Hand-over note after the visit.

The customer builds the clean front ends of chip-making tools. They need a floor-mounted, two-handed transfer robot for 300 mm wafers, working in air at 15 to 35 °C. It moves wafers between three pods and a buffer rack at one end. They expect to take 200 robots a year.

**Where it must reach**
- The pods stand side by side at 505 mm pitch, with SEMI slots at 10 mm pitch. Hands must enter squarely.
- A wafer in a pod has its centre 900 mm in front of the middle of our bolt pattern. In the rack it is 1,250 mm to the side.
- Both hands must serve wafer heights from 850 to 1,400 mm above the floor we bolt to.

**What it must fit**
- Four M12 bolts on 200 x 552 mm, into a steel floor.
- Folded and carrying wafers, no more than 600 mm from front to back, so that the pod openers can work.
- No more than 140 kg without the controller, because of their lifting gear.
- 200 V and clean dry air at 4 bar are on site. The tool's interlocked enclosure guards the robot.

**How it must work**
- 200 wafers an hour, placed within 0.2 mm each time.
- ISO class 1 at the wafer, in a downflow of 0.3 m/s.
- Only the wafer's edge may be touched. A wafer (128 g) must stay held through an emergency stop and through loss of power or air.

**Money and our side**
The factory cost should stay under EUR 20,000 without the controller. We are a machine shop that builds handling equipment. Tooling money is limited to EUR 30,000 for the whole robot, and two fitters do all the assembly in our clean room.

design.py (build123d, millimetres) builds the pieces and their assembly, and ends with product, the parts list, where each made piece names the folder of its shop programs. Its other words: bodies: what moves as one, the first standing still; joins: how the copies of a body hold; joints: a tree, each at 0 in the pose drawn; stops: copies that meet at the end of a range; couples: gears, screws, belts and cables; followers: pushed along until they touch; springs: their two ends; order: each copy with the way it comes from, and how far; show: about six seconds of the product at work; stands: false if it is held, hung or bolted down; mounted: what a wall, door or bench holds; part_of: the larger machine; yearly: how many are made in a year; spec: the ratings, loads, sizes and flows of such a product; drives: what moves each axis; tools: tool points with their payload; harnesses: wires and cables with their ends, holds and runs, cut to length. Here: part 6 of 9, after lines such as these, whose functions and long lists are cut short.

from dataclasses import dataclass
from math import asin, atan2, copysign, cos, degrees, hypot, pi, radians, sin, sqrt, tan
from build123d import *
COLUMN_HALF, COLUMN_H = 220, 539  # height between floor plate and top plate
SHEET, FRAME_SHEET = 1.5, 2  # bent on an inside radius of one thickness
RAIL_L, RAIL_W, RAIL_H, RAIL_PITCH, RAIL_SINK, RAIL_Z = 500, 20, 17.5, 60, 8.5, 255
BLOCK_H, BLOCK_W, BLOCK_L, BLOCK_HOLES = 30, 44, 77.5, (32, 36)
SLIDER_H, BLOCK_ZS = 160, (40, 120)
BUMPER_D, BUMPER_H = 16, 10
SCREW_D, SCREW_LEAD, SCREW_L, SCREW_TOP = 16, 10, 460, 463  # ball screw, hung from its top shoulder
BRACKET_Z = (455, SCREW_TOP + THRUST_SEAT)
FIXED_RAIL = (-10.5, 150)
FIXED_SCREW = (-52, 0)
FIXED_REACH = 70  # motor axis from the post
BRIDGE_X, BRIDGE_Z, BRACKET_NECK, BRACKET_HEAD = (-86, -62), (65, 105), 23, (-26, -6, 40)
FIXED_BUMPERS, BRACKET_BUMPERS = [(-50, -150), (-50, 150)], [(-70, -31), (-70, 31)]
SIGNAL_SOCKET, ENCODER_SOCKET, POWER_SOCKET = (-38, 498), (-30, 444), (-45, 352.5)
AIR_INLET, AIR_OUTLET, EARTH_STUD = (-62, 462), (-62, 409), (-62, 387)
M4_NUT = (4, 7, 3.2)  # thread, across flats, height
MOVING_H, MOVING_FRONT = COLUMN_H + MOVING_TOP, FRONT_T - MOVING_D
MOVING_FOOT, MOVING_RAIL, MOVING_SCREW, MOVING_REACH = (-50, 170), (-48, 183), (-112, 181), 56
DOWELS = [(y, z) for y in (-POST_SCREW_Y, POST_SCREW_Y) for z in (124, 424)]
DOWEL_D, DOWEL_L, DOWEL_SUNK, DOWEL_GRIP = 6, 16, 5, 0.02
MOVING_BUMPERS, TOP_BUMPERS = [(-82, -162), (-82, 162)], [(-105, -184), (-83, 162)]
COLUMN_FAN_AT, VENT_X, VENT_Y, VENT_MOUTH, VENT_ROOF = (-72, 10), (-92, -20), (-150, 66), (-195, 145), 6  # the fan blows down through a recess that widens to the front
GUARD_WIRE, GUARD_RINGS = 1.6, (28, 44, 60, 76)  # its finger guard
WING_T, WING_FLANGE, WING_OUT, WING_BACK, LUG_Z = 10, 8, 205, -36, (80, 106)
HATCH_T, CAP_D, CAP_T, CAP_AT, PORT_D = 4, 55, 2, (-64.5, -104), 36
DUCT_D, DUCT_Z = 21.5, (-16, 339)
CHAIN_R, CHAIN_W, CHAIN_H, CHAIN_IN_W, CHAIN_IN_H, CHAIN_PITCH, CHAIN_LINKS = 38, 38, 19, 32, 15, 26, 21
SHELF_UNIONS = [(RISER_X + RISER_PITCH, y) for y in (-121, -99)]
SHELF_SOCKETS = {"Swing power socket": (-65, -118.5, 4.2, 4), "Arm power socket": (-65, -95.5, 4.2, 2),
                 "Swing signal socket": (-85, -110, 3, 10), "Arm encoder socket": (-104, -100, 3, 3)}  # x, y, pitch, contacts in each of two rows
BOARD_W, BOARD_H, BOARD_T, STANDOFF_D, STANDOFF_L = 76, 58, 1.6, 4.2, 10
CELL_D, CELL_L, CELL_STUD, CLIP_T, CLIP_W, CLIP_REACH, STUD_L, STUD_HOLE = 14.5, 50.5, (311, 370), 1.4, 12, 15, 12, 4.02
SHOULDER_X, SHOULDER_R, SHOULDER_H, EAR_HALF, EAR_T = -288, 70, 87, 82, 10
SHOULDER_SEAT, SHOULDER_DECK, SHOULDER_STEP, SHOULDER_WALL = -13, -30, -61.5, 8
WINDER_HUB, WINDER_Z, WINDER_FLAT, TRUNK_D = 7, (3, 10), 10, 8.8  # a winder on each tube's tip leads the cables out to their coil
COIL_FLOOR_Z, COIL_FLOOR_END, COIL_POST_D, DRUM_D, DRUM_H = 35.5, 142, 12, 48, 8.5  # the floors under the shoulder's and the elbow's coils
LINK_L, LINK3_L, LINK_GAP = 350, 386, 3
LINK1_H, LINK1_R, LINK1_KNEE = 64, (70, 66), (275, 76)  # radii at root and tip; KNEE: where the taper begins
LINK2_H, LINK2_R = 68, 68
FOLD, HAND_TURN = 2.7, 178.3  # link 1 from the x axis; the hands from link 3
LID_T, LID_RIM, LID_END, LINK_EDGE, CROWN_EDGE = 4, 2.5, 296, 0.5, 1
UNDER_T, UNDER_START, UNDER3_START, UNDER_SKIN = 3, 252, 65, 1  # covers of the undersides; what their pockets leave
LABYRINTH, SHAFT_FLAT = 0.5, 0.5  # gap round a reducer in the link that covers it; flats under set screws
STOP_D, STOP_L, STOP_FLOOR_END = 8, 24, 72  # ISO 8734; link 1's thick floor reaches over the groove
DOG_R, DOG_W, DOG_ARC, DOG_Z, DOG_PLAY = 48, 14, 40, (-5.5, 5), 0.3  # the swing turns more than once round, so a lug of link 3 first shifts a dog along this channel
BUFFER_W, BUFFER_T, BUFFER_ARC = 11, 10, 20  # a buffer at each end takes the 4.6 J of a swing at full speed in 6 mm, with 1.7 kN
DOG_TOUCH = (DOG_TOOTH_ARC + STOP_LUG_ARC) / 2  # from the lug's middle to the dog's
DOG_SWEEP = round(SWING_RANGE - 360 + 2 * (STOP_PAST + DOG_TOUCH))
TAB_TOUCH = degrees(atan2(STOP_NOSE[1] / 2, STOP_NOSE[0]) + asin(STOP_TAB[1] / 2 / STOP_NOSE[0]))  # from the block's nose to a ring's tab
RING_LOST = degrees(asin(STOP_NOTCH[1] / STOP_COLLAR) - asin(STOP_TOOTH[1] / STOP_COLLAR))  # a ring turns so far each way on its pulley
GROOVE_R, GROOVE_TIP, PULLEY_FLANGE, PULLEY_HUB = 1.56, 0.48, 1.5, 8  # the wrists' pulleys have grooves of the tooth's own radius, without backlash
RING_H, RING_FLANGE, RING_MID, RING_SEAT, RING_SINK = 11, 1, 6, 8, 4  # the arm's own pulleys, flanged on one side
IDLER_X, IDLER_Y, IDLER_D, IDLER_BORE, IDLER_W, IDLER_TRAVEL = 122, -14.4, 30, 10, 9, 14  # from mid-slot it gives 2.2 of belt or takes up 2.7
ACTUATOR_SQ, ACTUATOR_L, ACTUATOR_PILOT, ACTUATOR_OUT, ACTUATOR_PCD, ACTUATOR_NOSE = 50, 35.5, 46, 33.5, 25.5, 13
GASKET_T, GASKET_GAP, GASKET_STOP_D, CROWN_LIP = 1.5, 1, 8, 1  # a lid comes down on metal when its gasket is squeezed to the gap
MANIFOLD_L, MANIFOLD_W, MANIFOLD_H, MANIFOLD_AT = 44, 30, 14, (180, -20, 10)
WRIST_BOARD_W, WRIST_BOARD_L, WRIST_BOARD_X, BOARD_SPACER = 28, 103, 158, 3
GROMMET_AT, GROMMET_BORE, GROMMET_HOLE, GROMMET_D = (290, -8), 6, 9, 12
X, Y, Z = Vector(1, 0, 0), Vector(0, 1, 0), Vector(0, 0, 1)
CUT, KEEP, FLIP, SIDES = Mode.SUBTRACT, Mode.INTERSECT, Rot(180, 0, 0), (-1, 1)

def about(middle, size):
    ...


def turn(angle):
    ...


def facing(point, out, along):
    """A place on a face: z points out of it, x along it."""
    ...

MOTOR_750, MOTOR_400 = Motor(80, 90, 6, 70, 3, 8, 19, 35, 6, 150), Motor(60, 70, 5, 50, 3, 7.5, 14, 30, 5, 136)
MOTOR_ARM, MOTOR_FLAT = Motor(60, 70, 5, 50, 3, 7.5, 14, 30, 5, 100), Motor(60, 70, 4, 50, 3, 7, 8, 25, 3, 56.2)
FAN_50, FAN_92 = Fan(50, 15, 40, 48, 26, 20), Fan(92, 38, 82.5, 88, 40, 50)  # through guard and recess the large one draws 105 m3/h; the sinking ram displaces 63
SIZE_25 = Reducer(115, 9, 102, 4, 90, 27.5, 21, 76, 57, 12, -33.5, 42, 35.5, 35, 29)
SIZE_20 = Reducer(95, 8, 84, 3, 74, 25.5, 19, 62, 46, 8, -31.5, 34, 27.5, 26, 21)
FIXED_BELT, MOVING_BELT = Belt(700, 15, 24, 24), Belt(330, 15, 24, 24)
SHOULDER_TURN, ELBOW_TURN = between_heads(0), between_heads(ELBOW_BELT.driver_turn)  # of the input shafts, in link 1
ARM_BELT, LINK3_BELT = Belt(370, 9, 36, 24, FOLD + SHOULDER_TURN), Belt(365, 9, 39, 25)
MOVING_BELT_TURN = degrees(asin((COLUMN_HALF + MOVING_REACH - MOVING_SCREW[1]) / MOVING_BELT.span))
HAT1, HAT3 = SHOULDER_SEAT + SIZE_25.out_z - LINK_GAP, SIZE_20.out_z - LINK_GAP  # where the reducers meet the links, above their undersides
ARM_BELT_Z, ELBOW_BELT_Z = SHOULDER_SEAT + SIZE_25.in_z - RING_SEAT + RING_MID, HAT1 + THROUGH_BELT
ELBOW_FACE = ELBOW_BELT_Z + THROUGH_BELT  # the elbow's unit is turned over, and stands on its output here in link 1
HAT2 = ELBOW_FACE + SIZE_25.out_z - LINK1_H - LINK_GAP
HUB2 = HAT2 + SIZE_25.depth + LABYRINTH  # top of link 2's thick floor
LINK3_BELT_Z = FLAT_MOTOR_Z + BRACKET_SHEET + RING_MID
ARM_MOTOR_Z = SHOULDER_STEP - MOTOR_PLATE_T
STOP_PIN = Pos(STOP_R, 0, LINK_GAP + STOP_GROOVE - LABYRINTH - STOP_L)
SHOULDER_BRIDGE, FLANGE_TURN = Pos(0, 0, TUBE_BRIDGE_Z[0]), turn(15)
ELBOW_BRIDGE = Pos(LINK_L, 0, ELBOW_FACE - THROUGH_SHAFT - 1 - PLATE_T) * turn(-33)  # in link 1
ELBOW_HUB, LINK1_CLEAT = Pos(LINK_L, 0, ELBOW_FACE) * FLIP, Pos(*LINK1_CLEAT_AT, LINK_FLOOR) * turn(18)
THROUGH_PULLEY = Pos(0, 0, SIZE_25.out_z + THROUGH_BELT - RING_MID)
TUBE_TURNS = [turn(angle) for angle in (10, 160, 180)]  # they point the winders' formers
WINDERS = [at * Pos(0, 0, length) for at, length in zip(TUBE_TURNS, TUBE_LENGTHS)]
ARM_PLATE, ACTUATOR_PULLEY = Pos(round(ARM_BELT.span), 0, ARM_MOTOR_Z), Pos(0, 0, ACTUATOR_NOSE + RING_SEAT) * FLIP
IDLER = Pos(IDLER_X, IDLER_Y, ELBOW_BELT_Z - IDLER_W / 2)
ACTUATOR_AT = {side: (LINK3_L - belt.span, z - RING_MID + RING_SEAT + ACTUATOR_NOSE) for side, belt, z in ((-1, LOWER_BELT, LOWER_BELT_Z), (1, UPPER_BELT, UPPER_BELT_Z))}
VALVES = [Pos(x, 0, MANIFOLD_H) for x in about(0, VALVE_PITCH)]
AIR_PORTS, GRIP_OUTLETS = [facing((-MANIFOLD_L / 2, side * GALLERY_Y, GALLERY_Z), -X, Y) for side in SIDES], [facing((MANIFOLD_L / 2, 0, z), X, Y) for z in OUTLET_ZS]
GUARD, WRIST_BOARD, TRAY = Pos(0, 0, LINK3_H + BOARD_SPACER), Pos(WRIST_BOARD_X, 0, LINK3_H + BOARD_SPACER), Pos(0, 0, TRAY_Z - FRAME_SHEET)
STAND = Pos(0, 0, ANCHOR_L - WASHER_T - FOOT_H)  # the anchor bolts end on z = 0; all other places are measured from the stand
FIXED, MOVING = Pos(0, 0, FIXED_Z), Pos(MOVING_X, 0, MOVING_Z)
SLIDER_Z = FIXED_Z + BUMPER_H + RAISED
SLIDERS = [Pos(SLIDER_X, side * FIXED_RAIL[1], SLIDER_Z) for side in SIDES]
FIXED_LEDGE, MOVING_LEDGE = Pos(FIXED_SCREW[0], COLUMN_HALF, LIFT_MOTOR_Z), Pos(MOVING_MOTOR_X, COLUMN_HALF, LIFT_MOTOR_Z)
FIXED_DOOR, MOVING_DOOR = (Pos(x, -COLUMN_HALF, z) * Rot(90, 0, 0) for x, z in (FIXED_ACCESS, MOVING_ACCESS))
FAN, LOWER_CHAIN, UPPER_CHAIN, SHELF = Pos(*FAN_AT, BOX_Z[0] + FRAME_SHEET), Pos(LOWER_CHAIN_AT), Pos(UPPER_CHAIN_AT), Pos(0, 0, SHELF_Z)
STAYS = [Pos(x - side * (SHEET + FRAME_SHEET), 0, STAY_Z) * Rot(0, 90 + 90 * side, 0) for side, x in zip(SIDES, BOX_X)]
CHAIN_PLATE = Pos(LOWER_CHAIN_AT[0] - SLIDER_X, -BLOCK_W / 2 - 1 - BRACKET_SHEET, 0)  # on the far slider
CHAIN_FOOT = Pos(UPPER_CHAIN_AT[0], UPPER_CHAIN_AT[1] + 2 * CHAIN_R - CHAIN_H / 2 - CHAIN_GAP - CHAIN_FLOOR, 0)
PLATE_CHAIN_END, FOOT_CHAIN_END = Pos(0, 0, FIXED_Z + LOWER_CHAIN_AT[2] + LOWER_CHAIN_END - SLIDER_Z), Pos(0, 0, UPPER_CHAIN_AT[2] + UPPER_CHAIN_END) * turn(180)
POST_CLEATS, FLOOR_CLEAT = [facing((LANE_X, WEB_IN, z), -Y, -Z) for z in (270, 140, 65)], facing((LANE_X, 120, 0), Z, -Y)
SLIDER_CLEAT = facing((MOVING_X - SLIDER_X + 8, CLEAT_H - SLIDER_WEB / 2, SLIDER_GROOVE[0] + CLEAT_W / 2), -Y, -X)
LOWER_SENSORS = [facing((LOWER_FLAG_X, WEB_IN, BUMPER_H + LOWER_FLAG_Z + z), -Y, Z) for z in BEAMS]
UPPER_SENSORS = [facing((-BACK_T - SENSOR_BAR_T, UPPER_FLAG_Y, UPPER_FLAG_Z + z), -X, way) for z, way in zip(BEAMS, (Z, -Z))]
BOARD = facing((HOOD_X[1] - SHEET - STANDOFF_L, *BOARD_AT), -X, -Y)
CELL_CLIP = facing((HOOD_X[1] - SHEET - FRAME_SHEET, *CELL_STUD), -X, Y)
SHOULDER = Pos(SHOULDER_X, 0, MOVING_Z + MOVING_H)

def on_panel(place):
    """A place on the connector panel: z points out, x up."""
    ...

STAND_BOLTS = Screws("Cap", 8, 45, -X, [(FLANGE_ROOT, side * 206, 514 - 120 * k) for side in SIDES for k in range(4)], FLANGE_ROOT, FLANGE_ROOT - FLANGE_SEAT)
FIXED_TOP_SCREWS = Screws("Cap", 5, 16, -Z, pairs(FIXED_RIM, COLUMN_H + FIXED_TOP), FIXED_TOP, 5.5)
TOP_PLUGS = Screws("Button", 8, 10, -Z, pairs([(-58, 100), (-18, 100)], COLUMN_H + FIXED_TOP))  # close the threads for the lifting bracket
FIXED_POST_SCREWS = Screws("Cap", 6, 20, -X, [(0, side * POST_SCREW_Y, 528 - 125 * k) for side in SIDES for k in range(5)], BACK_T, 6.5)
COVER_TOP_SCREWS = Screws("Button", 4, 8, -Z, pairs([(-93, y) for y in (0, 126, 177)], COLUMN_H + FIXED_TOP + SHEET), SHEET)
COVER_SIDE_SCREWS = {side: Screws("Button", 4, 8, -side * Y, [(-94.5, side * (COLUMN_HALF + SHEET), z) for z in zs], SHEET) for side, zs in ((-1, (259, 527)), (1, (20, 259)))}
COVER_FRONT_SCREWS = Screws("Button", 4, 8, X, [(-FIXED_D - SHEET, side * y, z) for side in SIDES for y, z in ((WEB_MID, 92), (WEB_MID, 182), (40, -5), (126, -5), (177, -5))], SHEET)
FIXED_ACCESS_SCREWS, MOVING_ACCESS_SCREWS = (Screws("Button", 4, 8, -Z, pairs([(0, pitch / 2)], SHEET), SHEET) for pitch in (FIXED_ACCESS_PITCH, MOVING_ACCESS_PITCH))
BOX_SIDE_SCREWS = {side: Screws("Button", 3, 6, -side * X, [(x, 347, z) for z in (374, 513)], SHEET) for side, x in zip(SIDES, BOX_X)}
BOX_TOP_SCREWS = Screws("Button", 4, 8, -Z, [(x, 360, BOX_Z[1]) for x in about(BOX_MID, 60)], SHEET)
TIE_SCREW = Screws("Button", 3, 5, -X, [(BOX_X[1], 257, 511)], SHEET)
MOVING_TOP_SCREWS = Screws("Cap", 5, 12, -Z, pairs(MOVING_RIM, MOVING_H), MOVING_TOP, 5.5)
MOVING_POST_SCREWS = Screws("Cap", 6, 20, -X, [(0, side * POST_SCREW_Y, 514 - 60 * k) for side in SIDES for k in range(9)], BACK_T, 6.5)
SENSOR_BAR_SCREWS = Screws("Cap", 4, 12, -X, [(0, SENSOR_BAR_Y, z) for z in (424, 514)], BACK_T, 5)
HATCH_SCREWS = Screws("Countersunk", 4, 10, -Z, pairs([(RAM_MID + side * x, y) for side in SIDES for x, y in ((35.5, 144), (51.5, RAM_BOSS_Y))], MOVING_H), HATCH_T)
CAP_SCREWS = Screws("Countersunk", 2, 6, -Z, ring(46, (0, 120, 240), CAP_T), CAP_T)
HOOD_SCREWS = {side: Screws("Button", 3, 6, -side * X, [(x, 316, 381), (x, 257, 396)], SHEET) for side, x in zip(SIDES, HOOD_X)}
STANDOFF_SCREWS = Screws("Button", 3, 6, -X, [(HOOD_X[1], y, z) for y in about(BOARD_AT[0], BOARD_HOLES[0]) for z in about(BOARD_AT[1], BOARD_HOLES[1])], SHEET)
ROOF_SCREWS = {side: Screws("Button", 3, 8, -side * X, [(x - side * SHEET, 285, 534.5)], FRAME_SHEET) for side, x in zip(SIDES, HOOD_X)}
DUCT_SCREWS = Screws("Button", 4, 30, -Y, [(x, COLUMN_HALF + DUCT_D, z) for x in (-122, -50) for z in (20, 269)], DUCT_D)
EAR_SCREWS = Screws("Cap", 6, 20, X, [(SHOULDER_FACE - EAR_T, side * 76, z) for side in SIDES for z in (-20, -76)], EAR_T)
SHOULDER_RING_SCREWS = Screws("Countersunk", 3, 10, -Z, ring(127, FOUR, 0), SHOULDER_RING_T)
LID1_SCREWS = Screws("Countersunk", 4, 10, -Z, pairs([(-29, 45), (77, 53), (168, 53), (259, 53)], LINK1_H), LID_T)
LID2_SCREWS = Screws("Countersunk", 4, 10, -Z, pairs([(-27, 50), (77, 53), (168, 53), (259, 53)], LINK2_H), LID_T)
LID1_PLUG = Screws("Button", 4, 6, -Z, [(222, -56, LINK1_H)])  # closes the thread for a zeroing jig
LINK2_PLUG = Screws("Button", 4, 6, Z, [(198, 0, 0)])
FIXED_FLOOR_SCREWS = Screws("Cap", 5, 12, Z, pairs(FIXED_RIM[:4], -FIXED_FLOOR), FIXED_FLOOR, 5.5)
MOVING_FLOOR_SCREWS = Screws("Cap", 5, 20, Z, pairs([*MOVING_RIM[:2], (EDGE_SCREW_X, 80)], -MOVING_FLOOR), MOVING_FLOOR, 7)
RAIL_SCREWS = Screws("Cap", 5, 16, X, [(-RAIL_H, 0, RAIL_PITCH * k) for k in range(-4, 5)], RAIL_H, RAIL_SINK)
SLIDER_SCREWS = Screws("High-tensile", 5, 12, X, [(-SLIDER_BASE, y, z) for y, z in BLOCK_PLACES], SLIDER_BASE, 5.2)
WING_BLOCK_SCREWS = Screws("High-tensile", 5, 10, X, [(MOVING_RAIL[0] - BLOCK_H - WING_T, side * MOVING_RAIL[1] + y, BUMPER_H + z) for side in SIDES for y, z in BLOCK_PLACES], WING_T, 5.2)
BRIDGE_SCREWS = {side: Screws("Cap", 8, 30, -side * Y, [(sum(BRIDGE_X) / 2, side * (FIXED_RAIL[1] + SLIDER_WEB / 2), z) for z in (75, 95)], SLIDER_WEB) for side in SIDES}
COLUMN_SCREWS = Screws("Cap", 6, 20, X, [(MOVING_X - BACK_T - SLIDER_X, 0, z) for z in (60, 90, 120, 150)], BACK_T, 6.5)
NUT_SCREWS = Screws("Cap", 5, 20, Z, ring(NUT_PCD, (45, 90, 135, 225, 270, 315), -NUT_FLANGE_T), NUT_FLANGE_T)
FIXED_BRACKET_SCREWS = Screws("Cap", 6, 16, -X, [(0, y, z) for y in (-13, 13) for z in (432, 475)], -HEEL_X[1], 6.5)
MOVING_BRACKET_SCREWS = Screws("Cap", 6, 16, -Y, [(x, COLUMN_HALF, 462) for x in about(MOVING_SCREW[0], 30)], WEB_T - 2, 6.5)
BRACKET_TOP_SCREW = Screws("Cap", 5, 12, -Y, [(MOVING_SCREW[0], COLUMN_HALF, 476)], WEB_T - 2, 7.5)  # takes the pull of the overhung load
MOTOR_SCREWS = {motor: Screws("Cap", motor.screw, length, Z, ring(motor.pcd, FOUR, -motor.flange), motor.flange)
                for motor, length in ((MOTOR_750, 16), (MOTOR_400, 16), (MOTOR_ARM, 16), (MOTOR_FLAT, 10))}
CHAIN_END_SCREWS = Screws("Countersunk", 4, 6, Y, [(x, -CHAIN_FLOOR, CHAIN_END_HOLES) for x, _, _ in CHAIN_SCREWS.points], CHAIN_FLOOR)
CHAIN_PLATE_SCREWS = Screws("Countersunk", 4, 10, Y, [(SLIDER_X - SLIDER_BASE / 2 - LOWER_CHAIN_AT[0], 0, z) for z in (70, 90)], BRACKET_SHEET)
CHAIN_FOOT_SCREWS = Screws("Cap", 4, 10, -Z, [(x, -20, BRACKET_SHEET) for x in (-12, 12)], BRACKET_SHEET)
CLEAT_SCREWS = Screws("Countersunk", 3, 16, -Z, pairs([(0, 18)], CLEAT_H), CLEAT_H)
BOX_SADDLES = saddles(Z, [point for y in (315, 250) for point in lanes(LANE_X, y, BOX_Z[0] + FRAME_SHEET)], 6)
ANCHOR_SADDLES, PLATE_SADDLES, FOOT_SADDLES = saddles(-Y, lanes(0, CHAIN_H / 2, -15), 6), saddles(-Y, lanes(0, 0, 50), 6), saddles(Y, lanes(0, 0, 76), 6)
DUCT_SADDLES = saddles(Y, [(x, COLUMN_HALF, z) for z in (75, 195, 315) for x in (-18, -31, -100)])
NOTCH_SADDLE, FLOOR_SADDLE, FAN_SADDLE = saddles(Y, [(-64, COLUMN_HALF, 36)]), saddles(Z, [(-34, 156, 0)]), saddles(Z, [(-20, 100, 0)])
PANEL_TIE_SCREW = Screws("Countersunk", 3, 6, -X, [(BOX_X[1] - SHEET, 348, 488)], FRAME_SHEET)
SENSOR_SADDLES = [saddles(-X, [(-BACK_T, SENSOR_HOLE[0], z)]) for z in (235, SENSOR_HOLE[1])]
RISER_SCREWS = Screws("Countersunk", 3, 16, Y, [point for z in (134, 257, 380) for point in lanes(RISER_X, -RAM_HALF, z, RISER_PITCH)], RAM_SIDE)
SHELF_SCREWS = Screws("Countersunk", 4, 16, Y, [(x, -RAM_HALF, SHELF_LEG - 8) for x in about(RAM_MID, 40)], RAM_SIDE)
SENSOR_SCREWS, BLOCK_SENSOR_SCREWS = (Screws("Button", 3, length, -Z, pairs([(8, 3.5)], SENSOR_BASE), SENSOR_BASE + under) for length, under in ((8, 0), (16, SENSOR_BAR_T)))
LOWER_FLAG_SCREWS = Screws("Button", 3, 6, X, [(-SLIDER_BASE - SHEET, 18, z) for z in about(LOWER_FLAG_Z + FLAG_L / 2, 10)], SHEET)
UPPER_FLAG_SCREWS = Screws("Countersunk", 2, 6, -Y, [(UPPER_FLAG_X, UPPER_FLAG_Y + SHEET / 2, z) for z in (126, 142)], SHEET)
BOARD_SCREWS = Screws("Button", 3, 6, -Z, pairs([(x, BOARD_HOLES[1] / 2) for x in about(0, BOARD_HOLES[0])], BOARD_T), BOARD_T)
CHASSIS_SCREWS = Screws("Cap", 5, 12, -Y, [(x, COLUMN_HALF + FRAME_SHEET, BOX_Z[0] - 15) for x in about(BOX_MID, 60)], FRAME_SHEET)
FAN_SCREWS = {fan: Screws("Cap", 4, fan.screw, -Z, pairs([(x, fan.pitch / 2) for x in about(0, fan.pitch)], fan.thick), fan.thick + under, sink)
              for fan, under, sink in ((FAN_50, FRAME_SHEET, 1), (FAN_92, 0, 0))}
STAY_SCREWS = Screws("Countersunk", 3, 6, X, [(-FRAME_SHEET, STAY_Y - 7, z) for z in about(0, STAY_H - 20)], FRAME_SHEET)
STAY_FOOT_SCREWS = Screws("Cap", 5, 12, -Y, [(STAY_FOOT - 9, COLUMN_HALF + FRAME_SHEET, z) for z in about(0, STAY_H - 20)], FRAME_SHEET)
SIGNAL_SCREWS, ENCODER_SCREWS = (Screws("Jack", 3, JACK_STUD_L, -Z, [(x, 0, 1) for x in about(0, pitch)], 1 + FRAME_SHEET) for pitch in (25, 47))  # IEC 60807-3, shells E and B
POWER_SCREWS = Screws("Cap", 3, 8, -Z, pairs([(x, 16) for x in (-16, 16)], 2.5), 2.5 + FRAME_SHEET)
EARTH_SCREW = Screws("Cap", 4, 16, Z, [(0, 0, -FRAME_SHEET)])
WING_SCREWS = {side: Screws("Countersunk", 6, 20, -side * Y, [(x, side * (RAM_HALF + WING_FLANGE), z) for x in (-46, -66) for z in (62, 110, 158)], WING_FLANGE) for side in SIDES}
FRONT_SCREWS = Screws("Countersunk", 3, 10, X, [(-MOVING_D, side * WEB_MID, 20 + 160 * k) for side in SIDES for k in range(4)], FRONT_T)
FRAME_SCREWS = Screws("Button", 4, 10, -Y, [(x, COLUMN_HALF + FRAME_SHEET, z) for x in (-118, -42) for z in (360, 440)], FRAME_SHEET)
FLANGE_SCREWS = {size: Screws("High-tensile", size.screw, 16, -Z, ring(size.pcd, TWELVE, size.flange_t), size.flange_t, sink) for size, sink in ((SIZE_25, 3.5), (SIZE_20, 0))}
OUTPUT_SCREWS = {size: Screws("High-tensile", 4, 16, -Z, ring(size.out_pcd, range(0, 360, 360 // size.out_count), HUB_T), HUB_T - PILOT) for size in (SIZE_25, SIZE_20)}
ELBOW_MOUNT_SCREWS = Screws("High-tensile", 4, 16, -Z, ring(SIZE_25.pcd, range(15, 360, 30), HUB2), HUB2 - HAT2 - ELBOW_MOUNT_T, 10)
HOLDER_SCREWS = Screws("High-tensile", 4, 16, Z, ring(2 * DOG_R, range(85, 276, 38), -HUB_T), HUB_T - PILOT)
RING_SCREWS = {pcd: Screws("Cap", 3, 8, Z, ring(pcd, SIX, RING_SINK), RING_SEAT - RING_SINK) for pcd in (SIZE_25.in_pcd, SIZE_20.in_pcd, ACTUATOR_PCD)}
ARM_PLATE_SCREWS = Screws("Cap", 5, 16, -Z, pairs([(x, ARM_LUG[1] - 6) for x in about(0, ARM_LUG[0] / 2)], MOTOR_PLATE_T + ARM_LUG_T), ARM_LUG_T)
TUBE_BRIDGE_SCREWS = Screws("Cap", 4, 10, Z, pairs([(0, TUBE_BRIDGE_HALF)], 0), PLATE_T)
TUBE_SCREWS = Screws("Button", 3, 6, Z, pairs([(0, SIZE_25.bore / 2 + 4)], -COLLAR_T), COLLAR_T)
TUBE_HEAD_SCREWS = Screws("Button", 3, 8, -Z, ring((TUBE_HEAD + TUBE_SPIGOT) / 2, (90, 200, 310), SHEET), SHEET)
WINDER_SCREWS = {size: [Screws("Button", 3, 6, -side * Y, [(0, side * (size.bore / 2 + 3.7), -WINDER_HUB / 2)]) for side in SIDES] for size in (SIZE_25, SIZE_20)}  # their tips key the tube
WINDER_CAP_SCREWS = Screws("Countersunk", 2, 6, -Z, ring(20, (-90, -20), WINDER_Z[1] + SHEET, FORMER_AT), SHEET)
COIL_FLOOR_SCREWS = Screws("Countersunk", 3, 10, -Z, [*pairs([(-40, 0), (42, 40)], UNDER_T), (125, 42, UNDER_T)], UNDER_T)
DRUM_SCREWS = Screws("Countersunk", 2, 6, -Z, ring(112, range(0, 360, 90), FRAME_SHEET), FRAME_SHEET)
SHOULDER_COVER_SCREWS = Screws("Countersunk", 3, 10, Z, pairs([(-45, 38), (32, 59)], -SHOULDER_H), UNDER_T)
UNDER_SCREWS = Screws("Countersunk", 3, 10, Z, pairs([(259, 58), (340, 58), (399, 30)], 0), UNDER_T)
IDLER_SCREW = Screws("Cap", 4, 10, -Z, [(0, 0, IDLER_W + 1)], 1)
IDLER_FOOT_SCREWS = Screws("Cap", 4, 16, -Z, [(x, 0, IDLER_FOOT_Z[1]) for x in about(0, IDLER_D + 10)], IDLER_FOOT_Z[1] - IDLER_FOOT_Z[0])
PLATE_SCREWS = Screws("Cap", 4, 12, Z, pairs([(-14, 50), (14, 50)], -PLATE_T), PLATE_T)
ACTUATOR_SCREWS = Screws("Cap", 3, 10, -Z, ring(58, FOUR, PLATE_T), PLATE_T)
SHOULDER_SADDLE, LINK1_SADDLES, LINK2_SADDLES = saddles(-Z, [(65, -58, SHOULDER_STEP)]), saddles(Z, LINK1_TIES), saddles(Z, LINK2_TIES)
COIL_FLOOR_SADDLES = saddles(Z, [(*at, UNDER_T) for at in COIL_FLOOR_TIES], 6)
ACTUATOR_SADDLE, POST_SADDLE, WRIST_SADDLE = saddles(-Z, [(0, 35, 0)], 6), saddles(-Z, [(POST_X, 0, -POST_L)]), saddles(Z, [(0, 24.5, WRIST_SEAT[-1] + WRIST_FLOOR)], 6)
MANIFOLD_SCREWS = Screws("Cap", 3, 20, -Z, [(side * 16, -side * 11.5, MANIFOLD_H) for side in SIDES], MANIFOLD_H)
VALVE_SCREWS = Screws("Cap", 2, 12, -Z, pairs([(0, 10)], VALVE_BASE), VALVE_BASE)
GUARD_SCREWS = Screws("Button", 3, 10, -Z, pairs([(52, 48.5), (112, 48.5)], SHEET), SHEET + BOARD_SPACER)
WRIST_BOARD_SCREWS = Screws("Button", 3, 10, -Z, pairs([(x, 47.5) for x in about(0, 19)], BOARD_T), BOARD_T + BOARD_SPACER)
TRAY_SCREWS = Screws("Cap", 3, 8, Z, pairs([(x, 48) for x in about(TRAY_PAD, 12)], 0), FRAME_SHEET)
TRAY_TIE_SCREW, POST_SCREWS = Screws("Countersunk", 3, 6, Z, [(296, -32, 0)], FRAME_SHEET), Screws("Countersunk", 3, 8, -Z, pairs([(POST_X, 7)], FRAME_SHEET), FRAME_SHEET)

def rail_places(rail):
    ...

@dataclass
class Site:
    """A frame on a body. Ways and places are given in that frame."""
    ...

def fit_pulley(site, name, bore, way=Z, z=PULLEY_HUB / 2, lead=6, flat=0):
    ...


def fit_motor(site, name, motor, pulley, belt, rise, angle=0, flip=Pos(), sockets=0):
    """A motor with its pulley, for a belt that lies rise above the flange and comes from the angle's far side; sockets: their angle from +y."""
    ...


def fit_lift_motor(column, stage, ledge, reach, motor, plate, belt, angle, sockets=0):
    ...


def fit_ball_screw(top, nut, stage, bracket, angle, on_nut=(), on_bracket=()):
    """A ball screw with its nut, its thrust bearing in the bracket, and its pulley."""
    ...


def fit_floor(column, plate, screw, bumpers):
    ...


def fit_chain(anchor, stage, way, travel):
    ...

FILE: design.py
def fit_chain_end(site):
    return site.put("Chain end bracket", -Y, 30) + site.screws(CHAIN_END_SCREWS, lead=CHAIN_H)


def fit_union(site, name, nut):
    return site.put(name, Z, 30) + (site * Pos(0, 0, -FRAME_SHEET) * FLIP).put(nut, Z, 20)


def fit_connector_panel(column):
    fan, fan_screws = column * FAN, FAN_SCREWS[FAN_50]
    panel = column.put("Connector panel") + column.clinch_nuts("Connector panel", BOX_TOP_SCREWS, *BOX_SIDE_SCREWS.values())
    for name, place, screws in (("Signal socket", SIGNAL_SOCKET, SIGNAL_SCREWS), ("Encoder socket", ENCODER_SOCKET, ENCODER_SCREWS), ("Power socket", POWER_SOCKET, POWER_SCREWS)):
        socket = column * on_panel(place)
        panel += socket.screwed(name, screws, 30) + socket.nuts("Nut M3", screws, screws.grip)
    panel += fan.step([fan.copy("Fan"), fan.rotor("fan").copy("Fan rotor")], Z, 40) + fan.screws(fan_screws)
    panel += fan.nuts("Nut M4", fan_screws, fan_screws.grip) + column.ties("box", BOX_SADDLES, -Y)
    panel += column.ties("panel", PANEL_TIE_SCREW, Z - Y, tapped=True)
    for name, place in (("Air inlet", AIR_INLET), ("Air outlet", AIR_OUTLET)):
        panel += fit_union(column * on_panel(place), name, name + " nut")
    earth = column * on_panel(EARTH_STUD)
    panel += earth.screws(EARTH_SCREW) + earth.put("Nut M4", Z, 20) + (earth * Pos(0, 0, M4_NUT[2])).put("Nut M4", Z, 20)
    return column.group("connector panel", panel, Y, 200) + column.screws(CHASSIS_SCREWS) + [step for at in STAYS for step in column.screws(STAY_SCREWS, at)]


def fit_box_covers(column):
    hood = column.put("Box hood") + column.ties("box hood", TIE_SCREW, -Y, tapped=True)
    return (column.group("box hood", hood, X, 120) + column.earthed(BOX_SIDE_SCREWS[1]) + column.earthed(BOX_TOP_SCREWS)
            + column.put("Box side", -X, 20) + column.earthed(BOX_SIDE_SCREWS[-1]))


def fit_fixed_column(stand, carriage):
    column, rails, bridge = stand * FIXED, rail_places(FIXED_RAIL), carriage * Pos(0, 0, SLIDER_Z)
    nut, slider = bridge * Pos(*FIXED_SCREW, BRIDGE_Z[0]) * turn(90), carriage * SLIDERS[1]
    steps = column.put("Fixed back plate") + column.put("Rail", -X, 30, rails) + column.screws(RAIL_SCREWS, *rails)
    for z, nipple in zip(BLOCK_ZS, (FLIP, Pos())):
        steps += carriage.put("Ball block", Z, 240, [at * Pos(BLOCK_H, 0, z) * nipple for at in SLIDERS])
    steps += carriage.put("Slider", -X, 30, SLIDERS) + carriage.screws(SLIDER_SCREWS, *SLIDERS) + slider.put("Lower flag", -X, 60) + slider.screws(LOWER_FLAG_SCREWS)
    plate = slider * CHAIN_PLATE
    steps += plate.put("Chain plate", -Y, 20) + plate.screws(CHAIN_PLATE_SCREWS) + plate.ties("chain plate", PLATE_SADDLES, Z) + fit_chain_end(plate * PLATE_CHAIN_END)
    steps += fit_chain(column * LOWER_CHAIN, "Lower", Z, 520)
    screw = fit_ball_screw(column * Pos(*FIXED_SCREW, SCREW_TOP), nut, "lower", "Fixed screw bracket", 90, bridge.put("Nut bridge", Z, 200) + nut.screws(NUT_SCREWS),
                           column.put("Bumper", -Z, 20, [Pos(*at, BRACKET_Z[0]) * FLIP for at in BRACKET_BUMPERS]))
    steps += column.group("lower ball screw", screw, -X, 120) + column.screws(FIXED_BRACKET_SCREWS) + bridge.screws(BRIDGE_SCREWS[-1]) + bridge.screws(BRIDGE_SCREWS[1])
    post = column.put("Fixed far post") + column.bond("Fixed far post") + [step for at in LOWER_SENSORS for step in (column * at).screwed("Limit sensor", SENSOR_SCREWS)]
    steps += column.put("Fixed near post", -Y, 60) + column.group("post with sensors", post, Y, 60) + column.screws(FIXED_POST_SCREWS)
    steps += column.group("fixed floor", fit_floor(column, "Fixed floor plate", FIXED_SCREW, FIXED_BUMPERS), -Z, 40) + column.screws(FIXED_FLOOR_SCREWS)
    steps += column.put("Box stay", Y, 30, STAYS) + column.screws(STAY_FOOT_SCREWS, *STAYS)
    steps += fit_lift_motor(column, "Lower", FIXED_LEDGE, FIXED_REACH, MOTOR_750, "Fixed motor plate", FIXED_BELT, 90) + fit_connector_panel(column)
    for site in (*(column * at for at in (*POST_CLEATS, FLOOR_CLEAT)), slider * SLIDER_CLEAT):
        steps += site.screwed("Cable cleat", CLEAT_SCREWS)
    steps += (column * Pos(0, 0, COLUMN_H)).put("Fixed top plate", Z, 30) + column.screws(FIXED_TOP_SCREWS) + column.screws(TOP_PLUGS)
    for name in ("Middle cover", "Near cover", "Far cover"):
        steps += column.put(name, -X, 40)
    steps += column.earthed(COVER_TOP_SCREWS)
    for screws in (COVER_FRONT_SCREWS, *COVER_SIDE_SCREWS.values()):
        steps += column.screws(screws)
    steps += (column * FIXED_DOOR).put("Small access plate", Z, 20) + column.screws(FIXED_ACCESS_SCREWS, FIXED_DOOR) + fit_box_covers(column)
    return column.group("fixed column", steps, -X, 160) + stand.screws(STAND_BOLTS)


def fit_ram(ram):
    shelf = ram * SHELF
    plugs = shelf.put("Plug shelf") + shelf.clinch_nuts("Plug shelf", SHELF_SCREWS)
    plugs += [step for at in SHELF_UNIONS for step in fit_union(shelf * Pos(*at, FRAME_SHEET), "Arm air union", "Air outlet nut")]
    steps = ram.put("Ram") + ram.bond("Ram") + ram.ties("riser", RISER_SCREWS, Z, tapped=True) + ram.put("Stop wing", -Y, 30) + ram.screws(WING_SCREWS[-1])
    steps += ram.put("Nut wing", Y, 30) + ram.screws(WING_SCREWS[1]) + ram.put("Upper flag", Y, 50) + ram.screws(UPPER_FLAG_SCREWS)
    steps += fit_chain(ram * UPPER_CHAIN, "Upper", -Z, 360) + shelf.group("plug shelf", plugs, Z, 100) + shelf.screws(SHELF_SCREWS)
    sockets = shelf.step([(shelf * Pos(x, y)).copy(name) for name, (x, y, *_) in SHELF_SOCKETS.items()], -Z, 30)
    return ram.group("ram with wings", steps, -X, 150) + ram.screws(WING_BLOCK_SCREWS) + sockets


def fit_hood_frame(column):
    board, clip = column * BOARD, column * CELL_CLIP
    steps = column.put("Hood frame") + column.clinch_nuts("Hood frame", *HOOD_SCREWS.values())
    steps += board.put("Standoff", -Z, 15, [Pos(x, y, -STANDOFF_L) for x, y, _ in BOARD_SCREWS.points]) + (clip * Pos(0, 0, -FRAME_SHEET)).put("Stud", -Z, 15)
    cell = clip.put("Cell clip") + (clip * facing((CLIP_REACH, 0, CELL_D / 2 + CLIP_T), -Y, X)).put("Encoder cell", Z, 40)
    steps += board.put("Junction board", Z, 20) + board.screws(BOARD_SCREWS, lead=20)
    steps += clip.group("encoder cell", cell, Z, 20) + (clip * Pos(0, 0, 2 * CLIP_T + 0.2)).put("Nut M4", Z, 20)
    return column.group("hood frame", steps, Y, 40) + column.earthed(FRAME_SCREWS)


def fit_moving_column(carriage, ram):
    column, rails = carriage * MOVING, rail_places(MOVING_RAIL)
    low, high = (column * at for at in UPPER_SENSORS)
    frame = column.put("Moving back plate") + column.put("Sensor bar", -X, 20) + column.screws(SENSOR_BAR_SCREWS) + low.put("Sensor block", Z, 20)
    frame += low.screwed("Limit sensor", BLOCK_SENSOR_SCREWS) + high.screwed("Limit sensor", SENSOR_SCREWS)
    frame += column.ties("over sensor", SENSOR_SADDLES[0], Z) + column.ties("under bar", SENSOR_SADDLES[1], Z)
    frame += column.put("Moving near post", -X, 30) + column.put("Moving far post", -X, 30) + column.ties("duct", DUCT_SADDLES, Z) + column.ties("notch", NOTCH_SADDLE, Z - 2 * X)
    frame += column.bond("Moving far post") + column.put("Dowel", X, 30, [Pos(-DOWEL_SUNK, y, z) * Rot(0, -90, 0) for y, z in DOWELS]) + column.screws(MOVING_POST_SCREWS)
    frame += column.put("Rail", -X, 110, rails) + column.screws(RAIL_SCREWS, *rails)
    for z, nipple in zip(BLOCK_ZS[::-1], (Pos(), FLIP)):
        frame += ram.put("Ball block", -Z, 200, [at * Pos(0, 0, BUMPER_H + z - RAIL_Z) * nipple for at in rails])
    steps = column.group("moving frame", frame, -X, 60) + carriage.screws(COLUMN_SCREWS, *SLIDERS)
    foot, fan = column * CHAIN_FOOT, column * Pos(*COLUMN_FAN_AT)
    floor = fit_floor(column, "Moving floor plate", MOVING_SCREW, MOVING_BUMPERS) + foot.screwed("Chain foot", CHAIN_FOOT_SCREWS) + foot.ties("chain foot", FOOT_SADDLES, Z)
    floor += fit_chain_end(foot * FOOT_CHAIN_END) + column.ties("floor", FLOOR_SADDLE, X + 2 * Y) + column.ties("fan", FAN_SADDLE, Y)
    floor += fan.step([fan.copy("Column fan"), fan.rotor("column fan").copy("Column fan rotor")], Z, 40) + fan.screws(FAN_SCREWS[FAN_92])
    floor += (fan * Pos(0, 0, -VENT_ROOF)).put("Fan guard", -Z, 20) + fan.nuts("Nut M4", FAN_SCREWS[FAN_92], FAN_92.thick + VENT_ROOF + GUARD_WIRE)
    steps += fit_ram(ram) + column.group("moving floor", floor, -Z, 150) + column.screws(MOVING_FLOOR_SCREWS)
    nut, top = ram * Pos(*MOVING_SCREW, LUG_Z[1]) * turn(180) * FLIP, column * Pos(0, 0, COLUMN_H)
    screw = fit_ball_screw(column * Pos(*MOVING_SCREW, SCREW_TOP), nut, "upper", "Moving screw bracket", MOVING_BELT_TURN)
    steps += column.group("upper ball screw", screw, Z, 560) + column.screws(MOVING_BRACKET_SCREWS) + column.screws(BRACKET_TOP_SCREW)
    steps += column.from_aside(nut.screws(NUT_SCREWS, lead=16), -X, 60) + fit_hood_frame(column)
    steps += fit_lift_motor(column, "Upper", MOVING_LEDGE, MOVING_REACH, MOTOR_400, "Moving motor plate", MOVING_BELT, MOVING_BELT_TURN, 90)
    steps += top.group("moving top", top.put("Moving top plate") + top.put("Bumper", -Z, 20, [Pos(*at) * FLIP for at in TOP_BUMPERS]), Z, 40) + column.screws(MOVING_TOP_SCREWS)
    steps += top.put("Hood roof", Z, 30) + column.screws(ROOF_SCREWS[-1]) + column.screws(ROOF_SCREWS[1])
    steps += column.put("Duct spacer", Y, 20, [entry * Pos(0, 0, -DUCT_D) for entry in DUCT_SCREWS.entries()]) + column.put("Cable duct", Y, 40) + column.earthed(DUCT_SCREWS)
    steps += column.put("Motor hood", Y, 140) + column.earthed(HOOD_SCREWS[-1]) + column.earthed(HOOD_SCREWS[1]) + column.screws(STANDOFF_SCREWS)
    return steps + column.put("Front cover", -X, 20) + column.screws(FRONT_SCREWS) + (column * MOVING_DOOR).put("Large access plate", Z, 20) + column.screws(MOVING_ACCESS_SCREWS, MOVING_DOOR)


def fit_reducer(name, housing, output, shaft):
    return housing.step([housing.copy(name), output.copy(name + " output"), shaft.copy(name + " input")])


def fit_through_pulley(shaft):
    return fit_pulley(shaft * THROUGH_PULLEY, "Through pulley", SIZE_25.shaft, Z, -PULLEY_HUB / 2, flat=SHAFT_FLAT)


def fit_tube(site, tube, at):
    steps = site.put("Tube bridge") + (site * at).put(tube, -Z, 130) + site.screws(TUBE_SCREWS)
    return site.group(tube.lower(), steps, -Z, 150) + site.screws(TUBE_BRIDGE_SCREWS, lead=25)


def fit_winder(site, name, size):
    steps = site.put(name, Z, 30) + [step for screws in WINDER_SCREWS[size] for step in site.screws(screws)]
    return steps + (site * Pos(0, 0, WINDER_Z[1])).put("Winder cap", Z, 10) + site.screws(WINDER_CAP_SCREWS) if size == SIZE_25 else steps


def fit_shoulder(ram, link1, shaft):
    shoulder, seat = Site(ram.body, STAND * SHOULDER), Pos(0, 0, SHOULDER_SEAT)
    housing, motor = shoulder * seat * FLANGE_TURN, shoulder * Pos(ARM_BELT.span, 0, ARM_MOTOR_Z)
    reducer = fit_reducer("Shoulder reducer", housing, link1 * Pos(0, 0, -LINK_GAP) * seat, shaft)
    reducer += (shaft * SIZE_25.pulley).put("Shoulder pulley", -Z, 20) + shaft.screws(RING_SCREWS[SIZE_25.in_pcd], SIZE_25.pulley)
    drive = fit_motor(motor, "Arm motor", MOTOR_ARM, "Arm motor pulley", ARM_BELT, ARM_BELT_Z - ARM_MOTOR_Z, sockets=180) + motor.put("Arm motor plate", Z, 50) + motor.screws(MOTOR_SCREWS[MOTOR_ARM])
    steps = shoulder.put("Shoulder housing") + shoulder.bond("Shoulder housing") + shoulder.group("shoulder reducer", reducer, Z, 70) + housing.screws(FLANGE_SCREWS[SIZE_25])
    steps += shoulder.group("arm drive", drive, -Z, 60) + (shoulder * Pos(0, 0, ARM_BELT_Z)).belt("Arm belt") + motor.screws(ARM_PLATE_SCREWS)
    steps += fit_tube(shoulder * SHOULDER_BRIDGE, "Shoulder tube", TUBE_TURNS[0])
    steps += (shoulder * STOP_PIN).put("Stop pin", Z, STOP_L) + shoulder.screwed("Shoulder ring", SHOULDER_RING_SCREWS, 60) + shoulder.ties("shoulder", SHOULDER_SADDLE, Y)
    cover = shoulder.from_aside((shoulder * Pos(0, 0, -SHOULDER_H)).put("Shoulder cover", -Z, UNDER_T + 1), -X, 120) + shoulder.screws(SHOULDER_COVER_SCREWS)
    top = ram * Pos(0, 0, MOVING_H)
    return (shoulder.group("shoulder", steps, Z, 170) + shoulder.screws(EAR_SCREWS) + cover + top.put("Near hatch", Z, 20) + top.put("Far hatch", Z, 20) + ram.screws(HATCH_SCREWS)
            + (top * Pos(*CAP_AT)).put("Port cap", Z, 20) + top.screws(CAP_SCREWS, Pos(*CAP_AT)))


def fit_lid(link, name, high, sunk, screws, travel):
    """A link's lid on its gasket, which lies sunk below the link's top."""
    top = link * Pos(0, 0, high)
    return (top * Pos(0, 0, -sunk)).put(f"{name} gasket", Z, travel) + top.put(f"{name} lid", Z, travel) + link.screws(screws)

def fit_link_1(ram, link1, link2, shaft):
    mount, guard = link2 * Pos(0, 0, HAT2), link1 * Pos(0, 0, COIL_FLOOR_Z)
    elbow = link1 * Pos(LINK_L, 0, ELBOW_FACE + SIZE_25.out_z)
    elbow_shaft = elbow.rotor("elbow input") * turn(ELBOW_TURN) * FLIP
    reducer = fit_reducer("Elbow reducer", mount * FLIP, elbow * FLIP, elbow_shaft) + mount.put("Elbow mount", Z, 50) + mount.screws(FLANGE_SCREWS[SIZE_25], FLIP)
    link = link1.put("Link 1") + link1.put("Shoulder seal", -Z, 10) + (link1 * Pos(LINK_L, 0, LINK1_H) * FLIP).put("Elbow seal", -Z, 10)
    link += elbow.group("elbow reducer", reducer, Z, 60) + link1.screws(OUTPUT_SCREWS[SIZE_25], ELBOW_HUB) + fit_through_pulley(elbow_shaft)
    link += link1.ties("link 1", LINK1_SADDLES, X) + link1.bond("Link 1") + (link1 * LINK1_CLEAT).screwed("Cable cleat", CLEAT_SCREWS)
    steps = link1.group("first link", link, Z, 80) + link1.screws(OUTPUT_SCREWS[SIZE_25], Pos(0, 0, HAT1))
    steps += fit_through_pulley(shaft) + (link1 * Pos(0, 0, ELBOW_BELT_Z)).belt("Elbow belt")
    slide = link1 * IDLER
    idler = slide.put("Idler slide") + slide.step([slide.copy("Idler inner ring"), slide.rotor("idler").copy("Idler outer ring")], Z, 20)
    idler += (slide * Pos(0, 0, IDLER_W)).put("Idler washer", Z, 10) + slide.screws(IDLER_SCREW)
    steps += slide.group("belt idler", idler, Z, 60) + slide.screws(IDLER_FOOT_SCREWS)
    steps += guard.screwed("Elbow belt guard", COIL_FLOOR_SCREWS, 40) + guard.ties("coil floor", COIL_FLOOR_SADDLES, X)
    steps += fit_winder(Site(ram.body, STAND * SHOULDER * SHOULDER_BRIDGE * WINDERS[0]), "Cable winder", SIZE_25)
    return steps + fit_lid(link1, "Link 1", LINK1_H, LID_T + GASKET_GAP, LID1_SCREWS, 30) + link1.screws(LID1_PLUG)


def fit_valves(manifold):
    steps = manifold.put("Valve manifold") + manifold.put("Air fitting", -X, 10, AIR_PORTS) + manifold.put("Barb", X, 10, GRIP_OUTLETS)
    steps += manifold.put("Grip valve", Z, 10, VALVES) + manifold.screws(VALVE_SCREWS, *VALVES, lead=10)
    return manifold.group("valves", steps, Z, 70) + manifold.screws(MANIFOLD_SCREWS)


def fit_link_2(link1, link2, link3):
    mount, holder, tube = link3 * Pos(0, 0, HAT3), link2 * Pos(LINK_L, 0, LINK2_H), link3 * GUARD * FLIP
    housing, tip, shaft = mount * FLIP, holder * FLIP, mount.rotor("swing input")
    reducer = fit_reducer("Joint reducer", housing, tip * Pos(0, 0, -SIZE_20.out_z), shaft * FLIP)
    reducer += (shaft * Pos(0, 0, LINK3_BELT_Z - RING_MID - HAT3)).put("Joint pulley", Z, 20) + shaft.screws(RING_SCREWS[SIZE_20.in_pcd], FLIP * SIZE_20.pulley, lead=22)
    reducer += mount.put("Reducer mount", Z, 70) + housing.screws(FLANGE_SCREWS[SIZE_20])
    dog = (holder * turn(-DOG_TOUCH)).joint("hinge", "swing stop", "swing stop dog", about(DOG_TOUCH, DOG_SWEEP))
    buffers = [Pos(0, 0, DOG_Z[0] + BUFFER_T / 2) * side * turn((DOG_SWEEP + DOG_ARC) / 2) for side in (FLIP, Pos())]
    link = link2.put("Link 2") + holder.put("Stop buffer", Z, 20, buffers) + dog.put("Stop dog", Z, 20) + holder.screwed("Seal holder", HOLDER_SCREWS, 30)
    link += link2.group("swing reducer", reducer, Z, 30) + tip.screws(OUTPUT_SCREWS[SIZE_20])
    link += (tube * TUBE_TURNS[2]).put("Joint tube", -Z, 120) + fit_winder(tube * WINDERS[2], "Swing winder", SIZE_20)
    link += link2.put("Link 2 cover", -Z, 20) + link2.screws(UNDER_SCREWS)  # it comes off again, with the arm unfolded, while the swing's coil is tied
    link += link2.screws(LINK2_PLUG) + link2.ties("link 2", LINK2_SADDLES, X) + link2.bond("Link 2") + fit_valves(link2 * Pos(MANIFOLD_AT))
    steps = link2.group("second link", link, Z, 50) + link2.screws(ELBOW_MOUNT_SCREWS) + (link2 * Pos(0, 0, HUB2)).screwed("Coil drum", DRUM_SCREWS, 40)
    steps += fit_tube(link1 * ELBOW_BRIDGE, "Elbow tube", TUBE_TURNS[1]) + fit_winder(link1 * ELBOW_BRIDGE * WINDERS[1], "Cable winder", SIZE_25)
    return steps + link1.put("Link 1 cover", -Z, 20) + link1.screws(UNDER_SCREWS) + fit_lid(link2, "Link 2", LINK2_H, LID_T + GASKET_GAP, LID2_SCREWS, 90)


def fit_wrist_drive(link3, side, name, belt, height):
    x, z = ACTUATOR_AT[side]
    flange = link3 * Pos(x, 0, z)
    case, output = flange * FLIP, flange.rotor(f"{name.lower()} wrist actuator") * turn(180 + belt.driver_turn) * FLIP
    steps = case.step([(case * turn(90 - 90 * side)).copy("Wrist actuator"), output.copy("Wrist actuator output")]) + case.put("Actuator plate", Z, 30) + case.screws(ACTUATOR_SCREWS)
    steps += (output * ACTUATOR_PULLEY).put("Actuator pulley", -Z, 20) + output.screws(RING_SCREWS[ACTUATOR_PCD], ACTUATOR_PULLEY)
    if side < 0:
        steps += case.ties("actuator", ACTUATOR_SADDLE, X)
    return link3.group(f"{name.lower()} wrist drive", steps, -Z, 100) + (link3 * Pos(LINK3_L, 0, height) * turn(180)).belt(f"{name} wrist belt") + link3.screws(PLATE_SCREWS, Pos(round(x), 0, z))


def fit_tray(tray):
    steps = tray.put("Loop tray") + (tray * Pos(*GROMMET_AT)).put("Grommet", Z, 10) + tray.ties("tray", TRAY_TIE_SCREW, X, tapped=True)
    steps += tray.put("Stop block", -Z, 10) + tray.screws(POST_SCREWS) + tray.ties("post", POST_SADDLE, 2 * X + Y)
    return tray.group("loop tray", steps, -Z, 60) + tray.screws(TRAY_SCREWS)


def fit_deck(guard, board):
    steps = guard.put("Board spacer", Z, 10, [Pos(x, y, -BOARD_SPACER) for x, y, _ in GUARD_SCREWS.points]) + guard.screwed("Belt guard", GUARD_SCREWS) + guard.screws(TUBE_HEAD_SCREWS)
    return steps + board.put("Board spacer", Z, 10, [Pos(x, y, -BOARD_SPACER) for x, y, _ in WRIST_BOARD_SCREWS.points]) + board.screwed("Wrist board", WRIST_BOARD_SCREWS)


def stop_ring(wrist, name, z):
    """The parked hand is near the end of its range, so the ring's tab lies against the block."""
    held = 180 - TAB_TOUCH - HAND_TURN
    return (wrist * Pos(0, 0, z + RING_MID) * turn(held)).joint("hinge", f"{name} wrist stop", f"{name} stop ring", about(-held, 2 * RING_LOST))
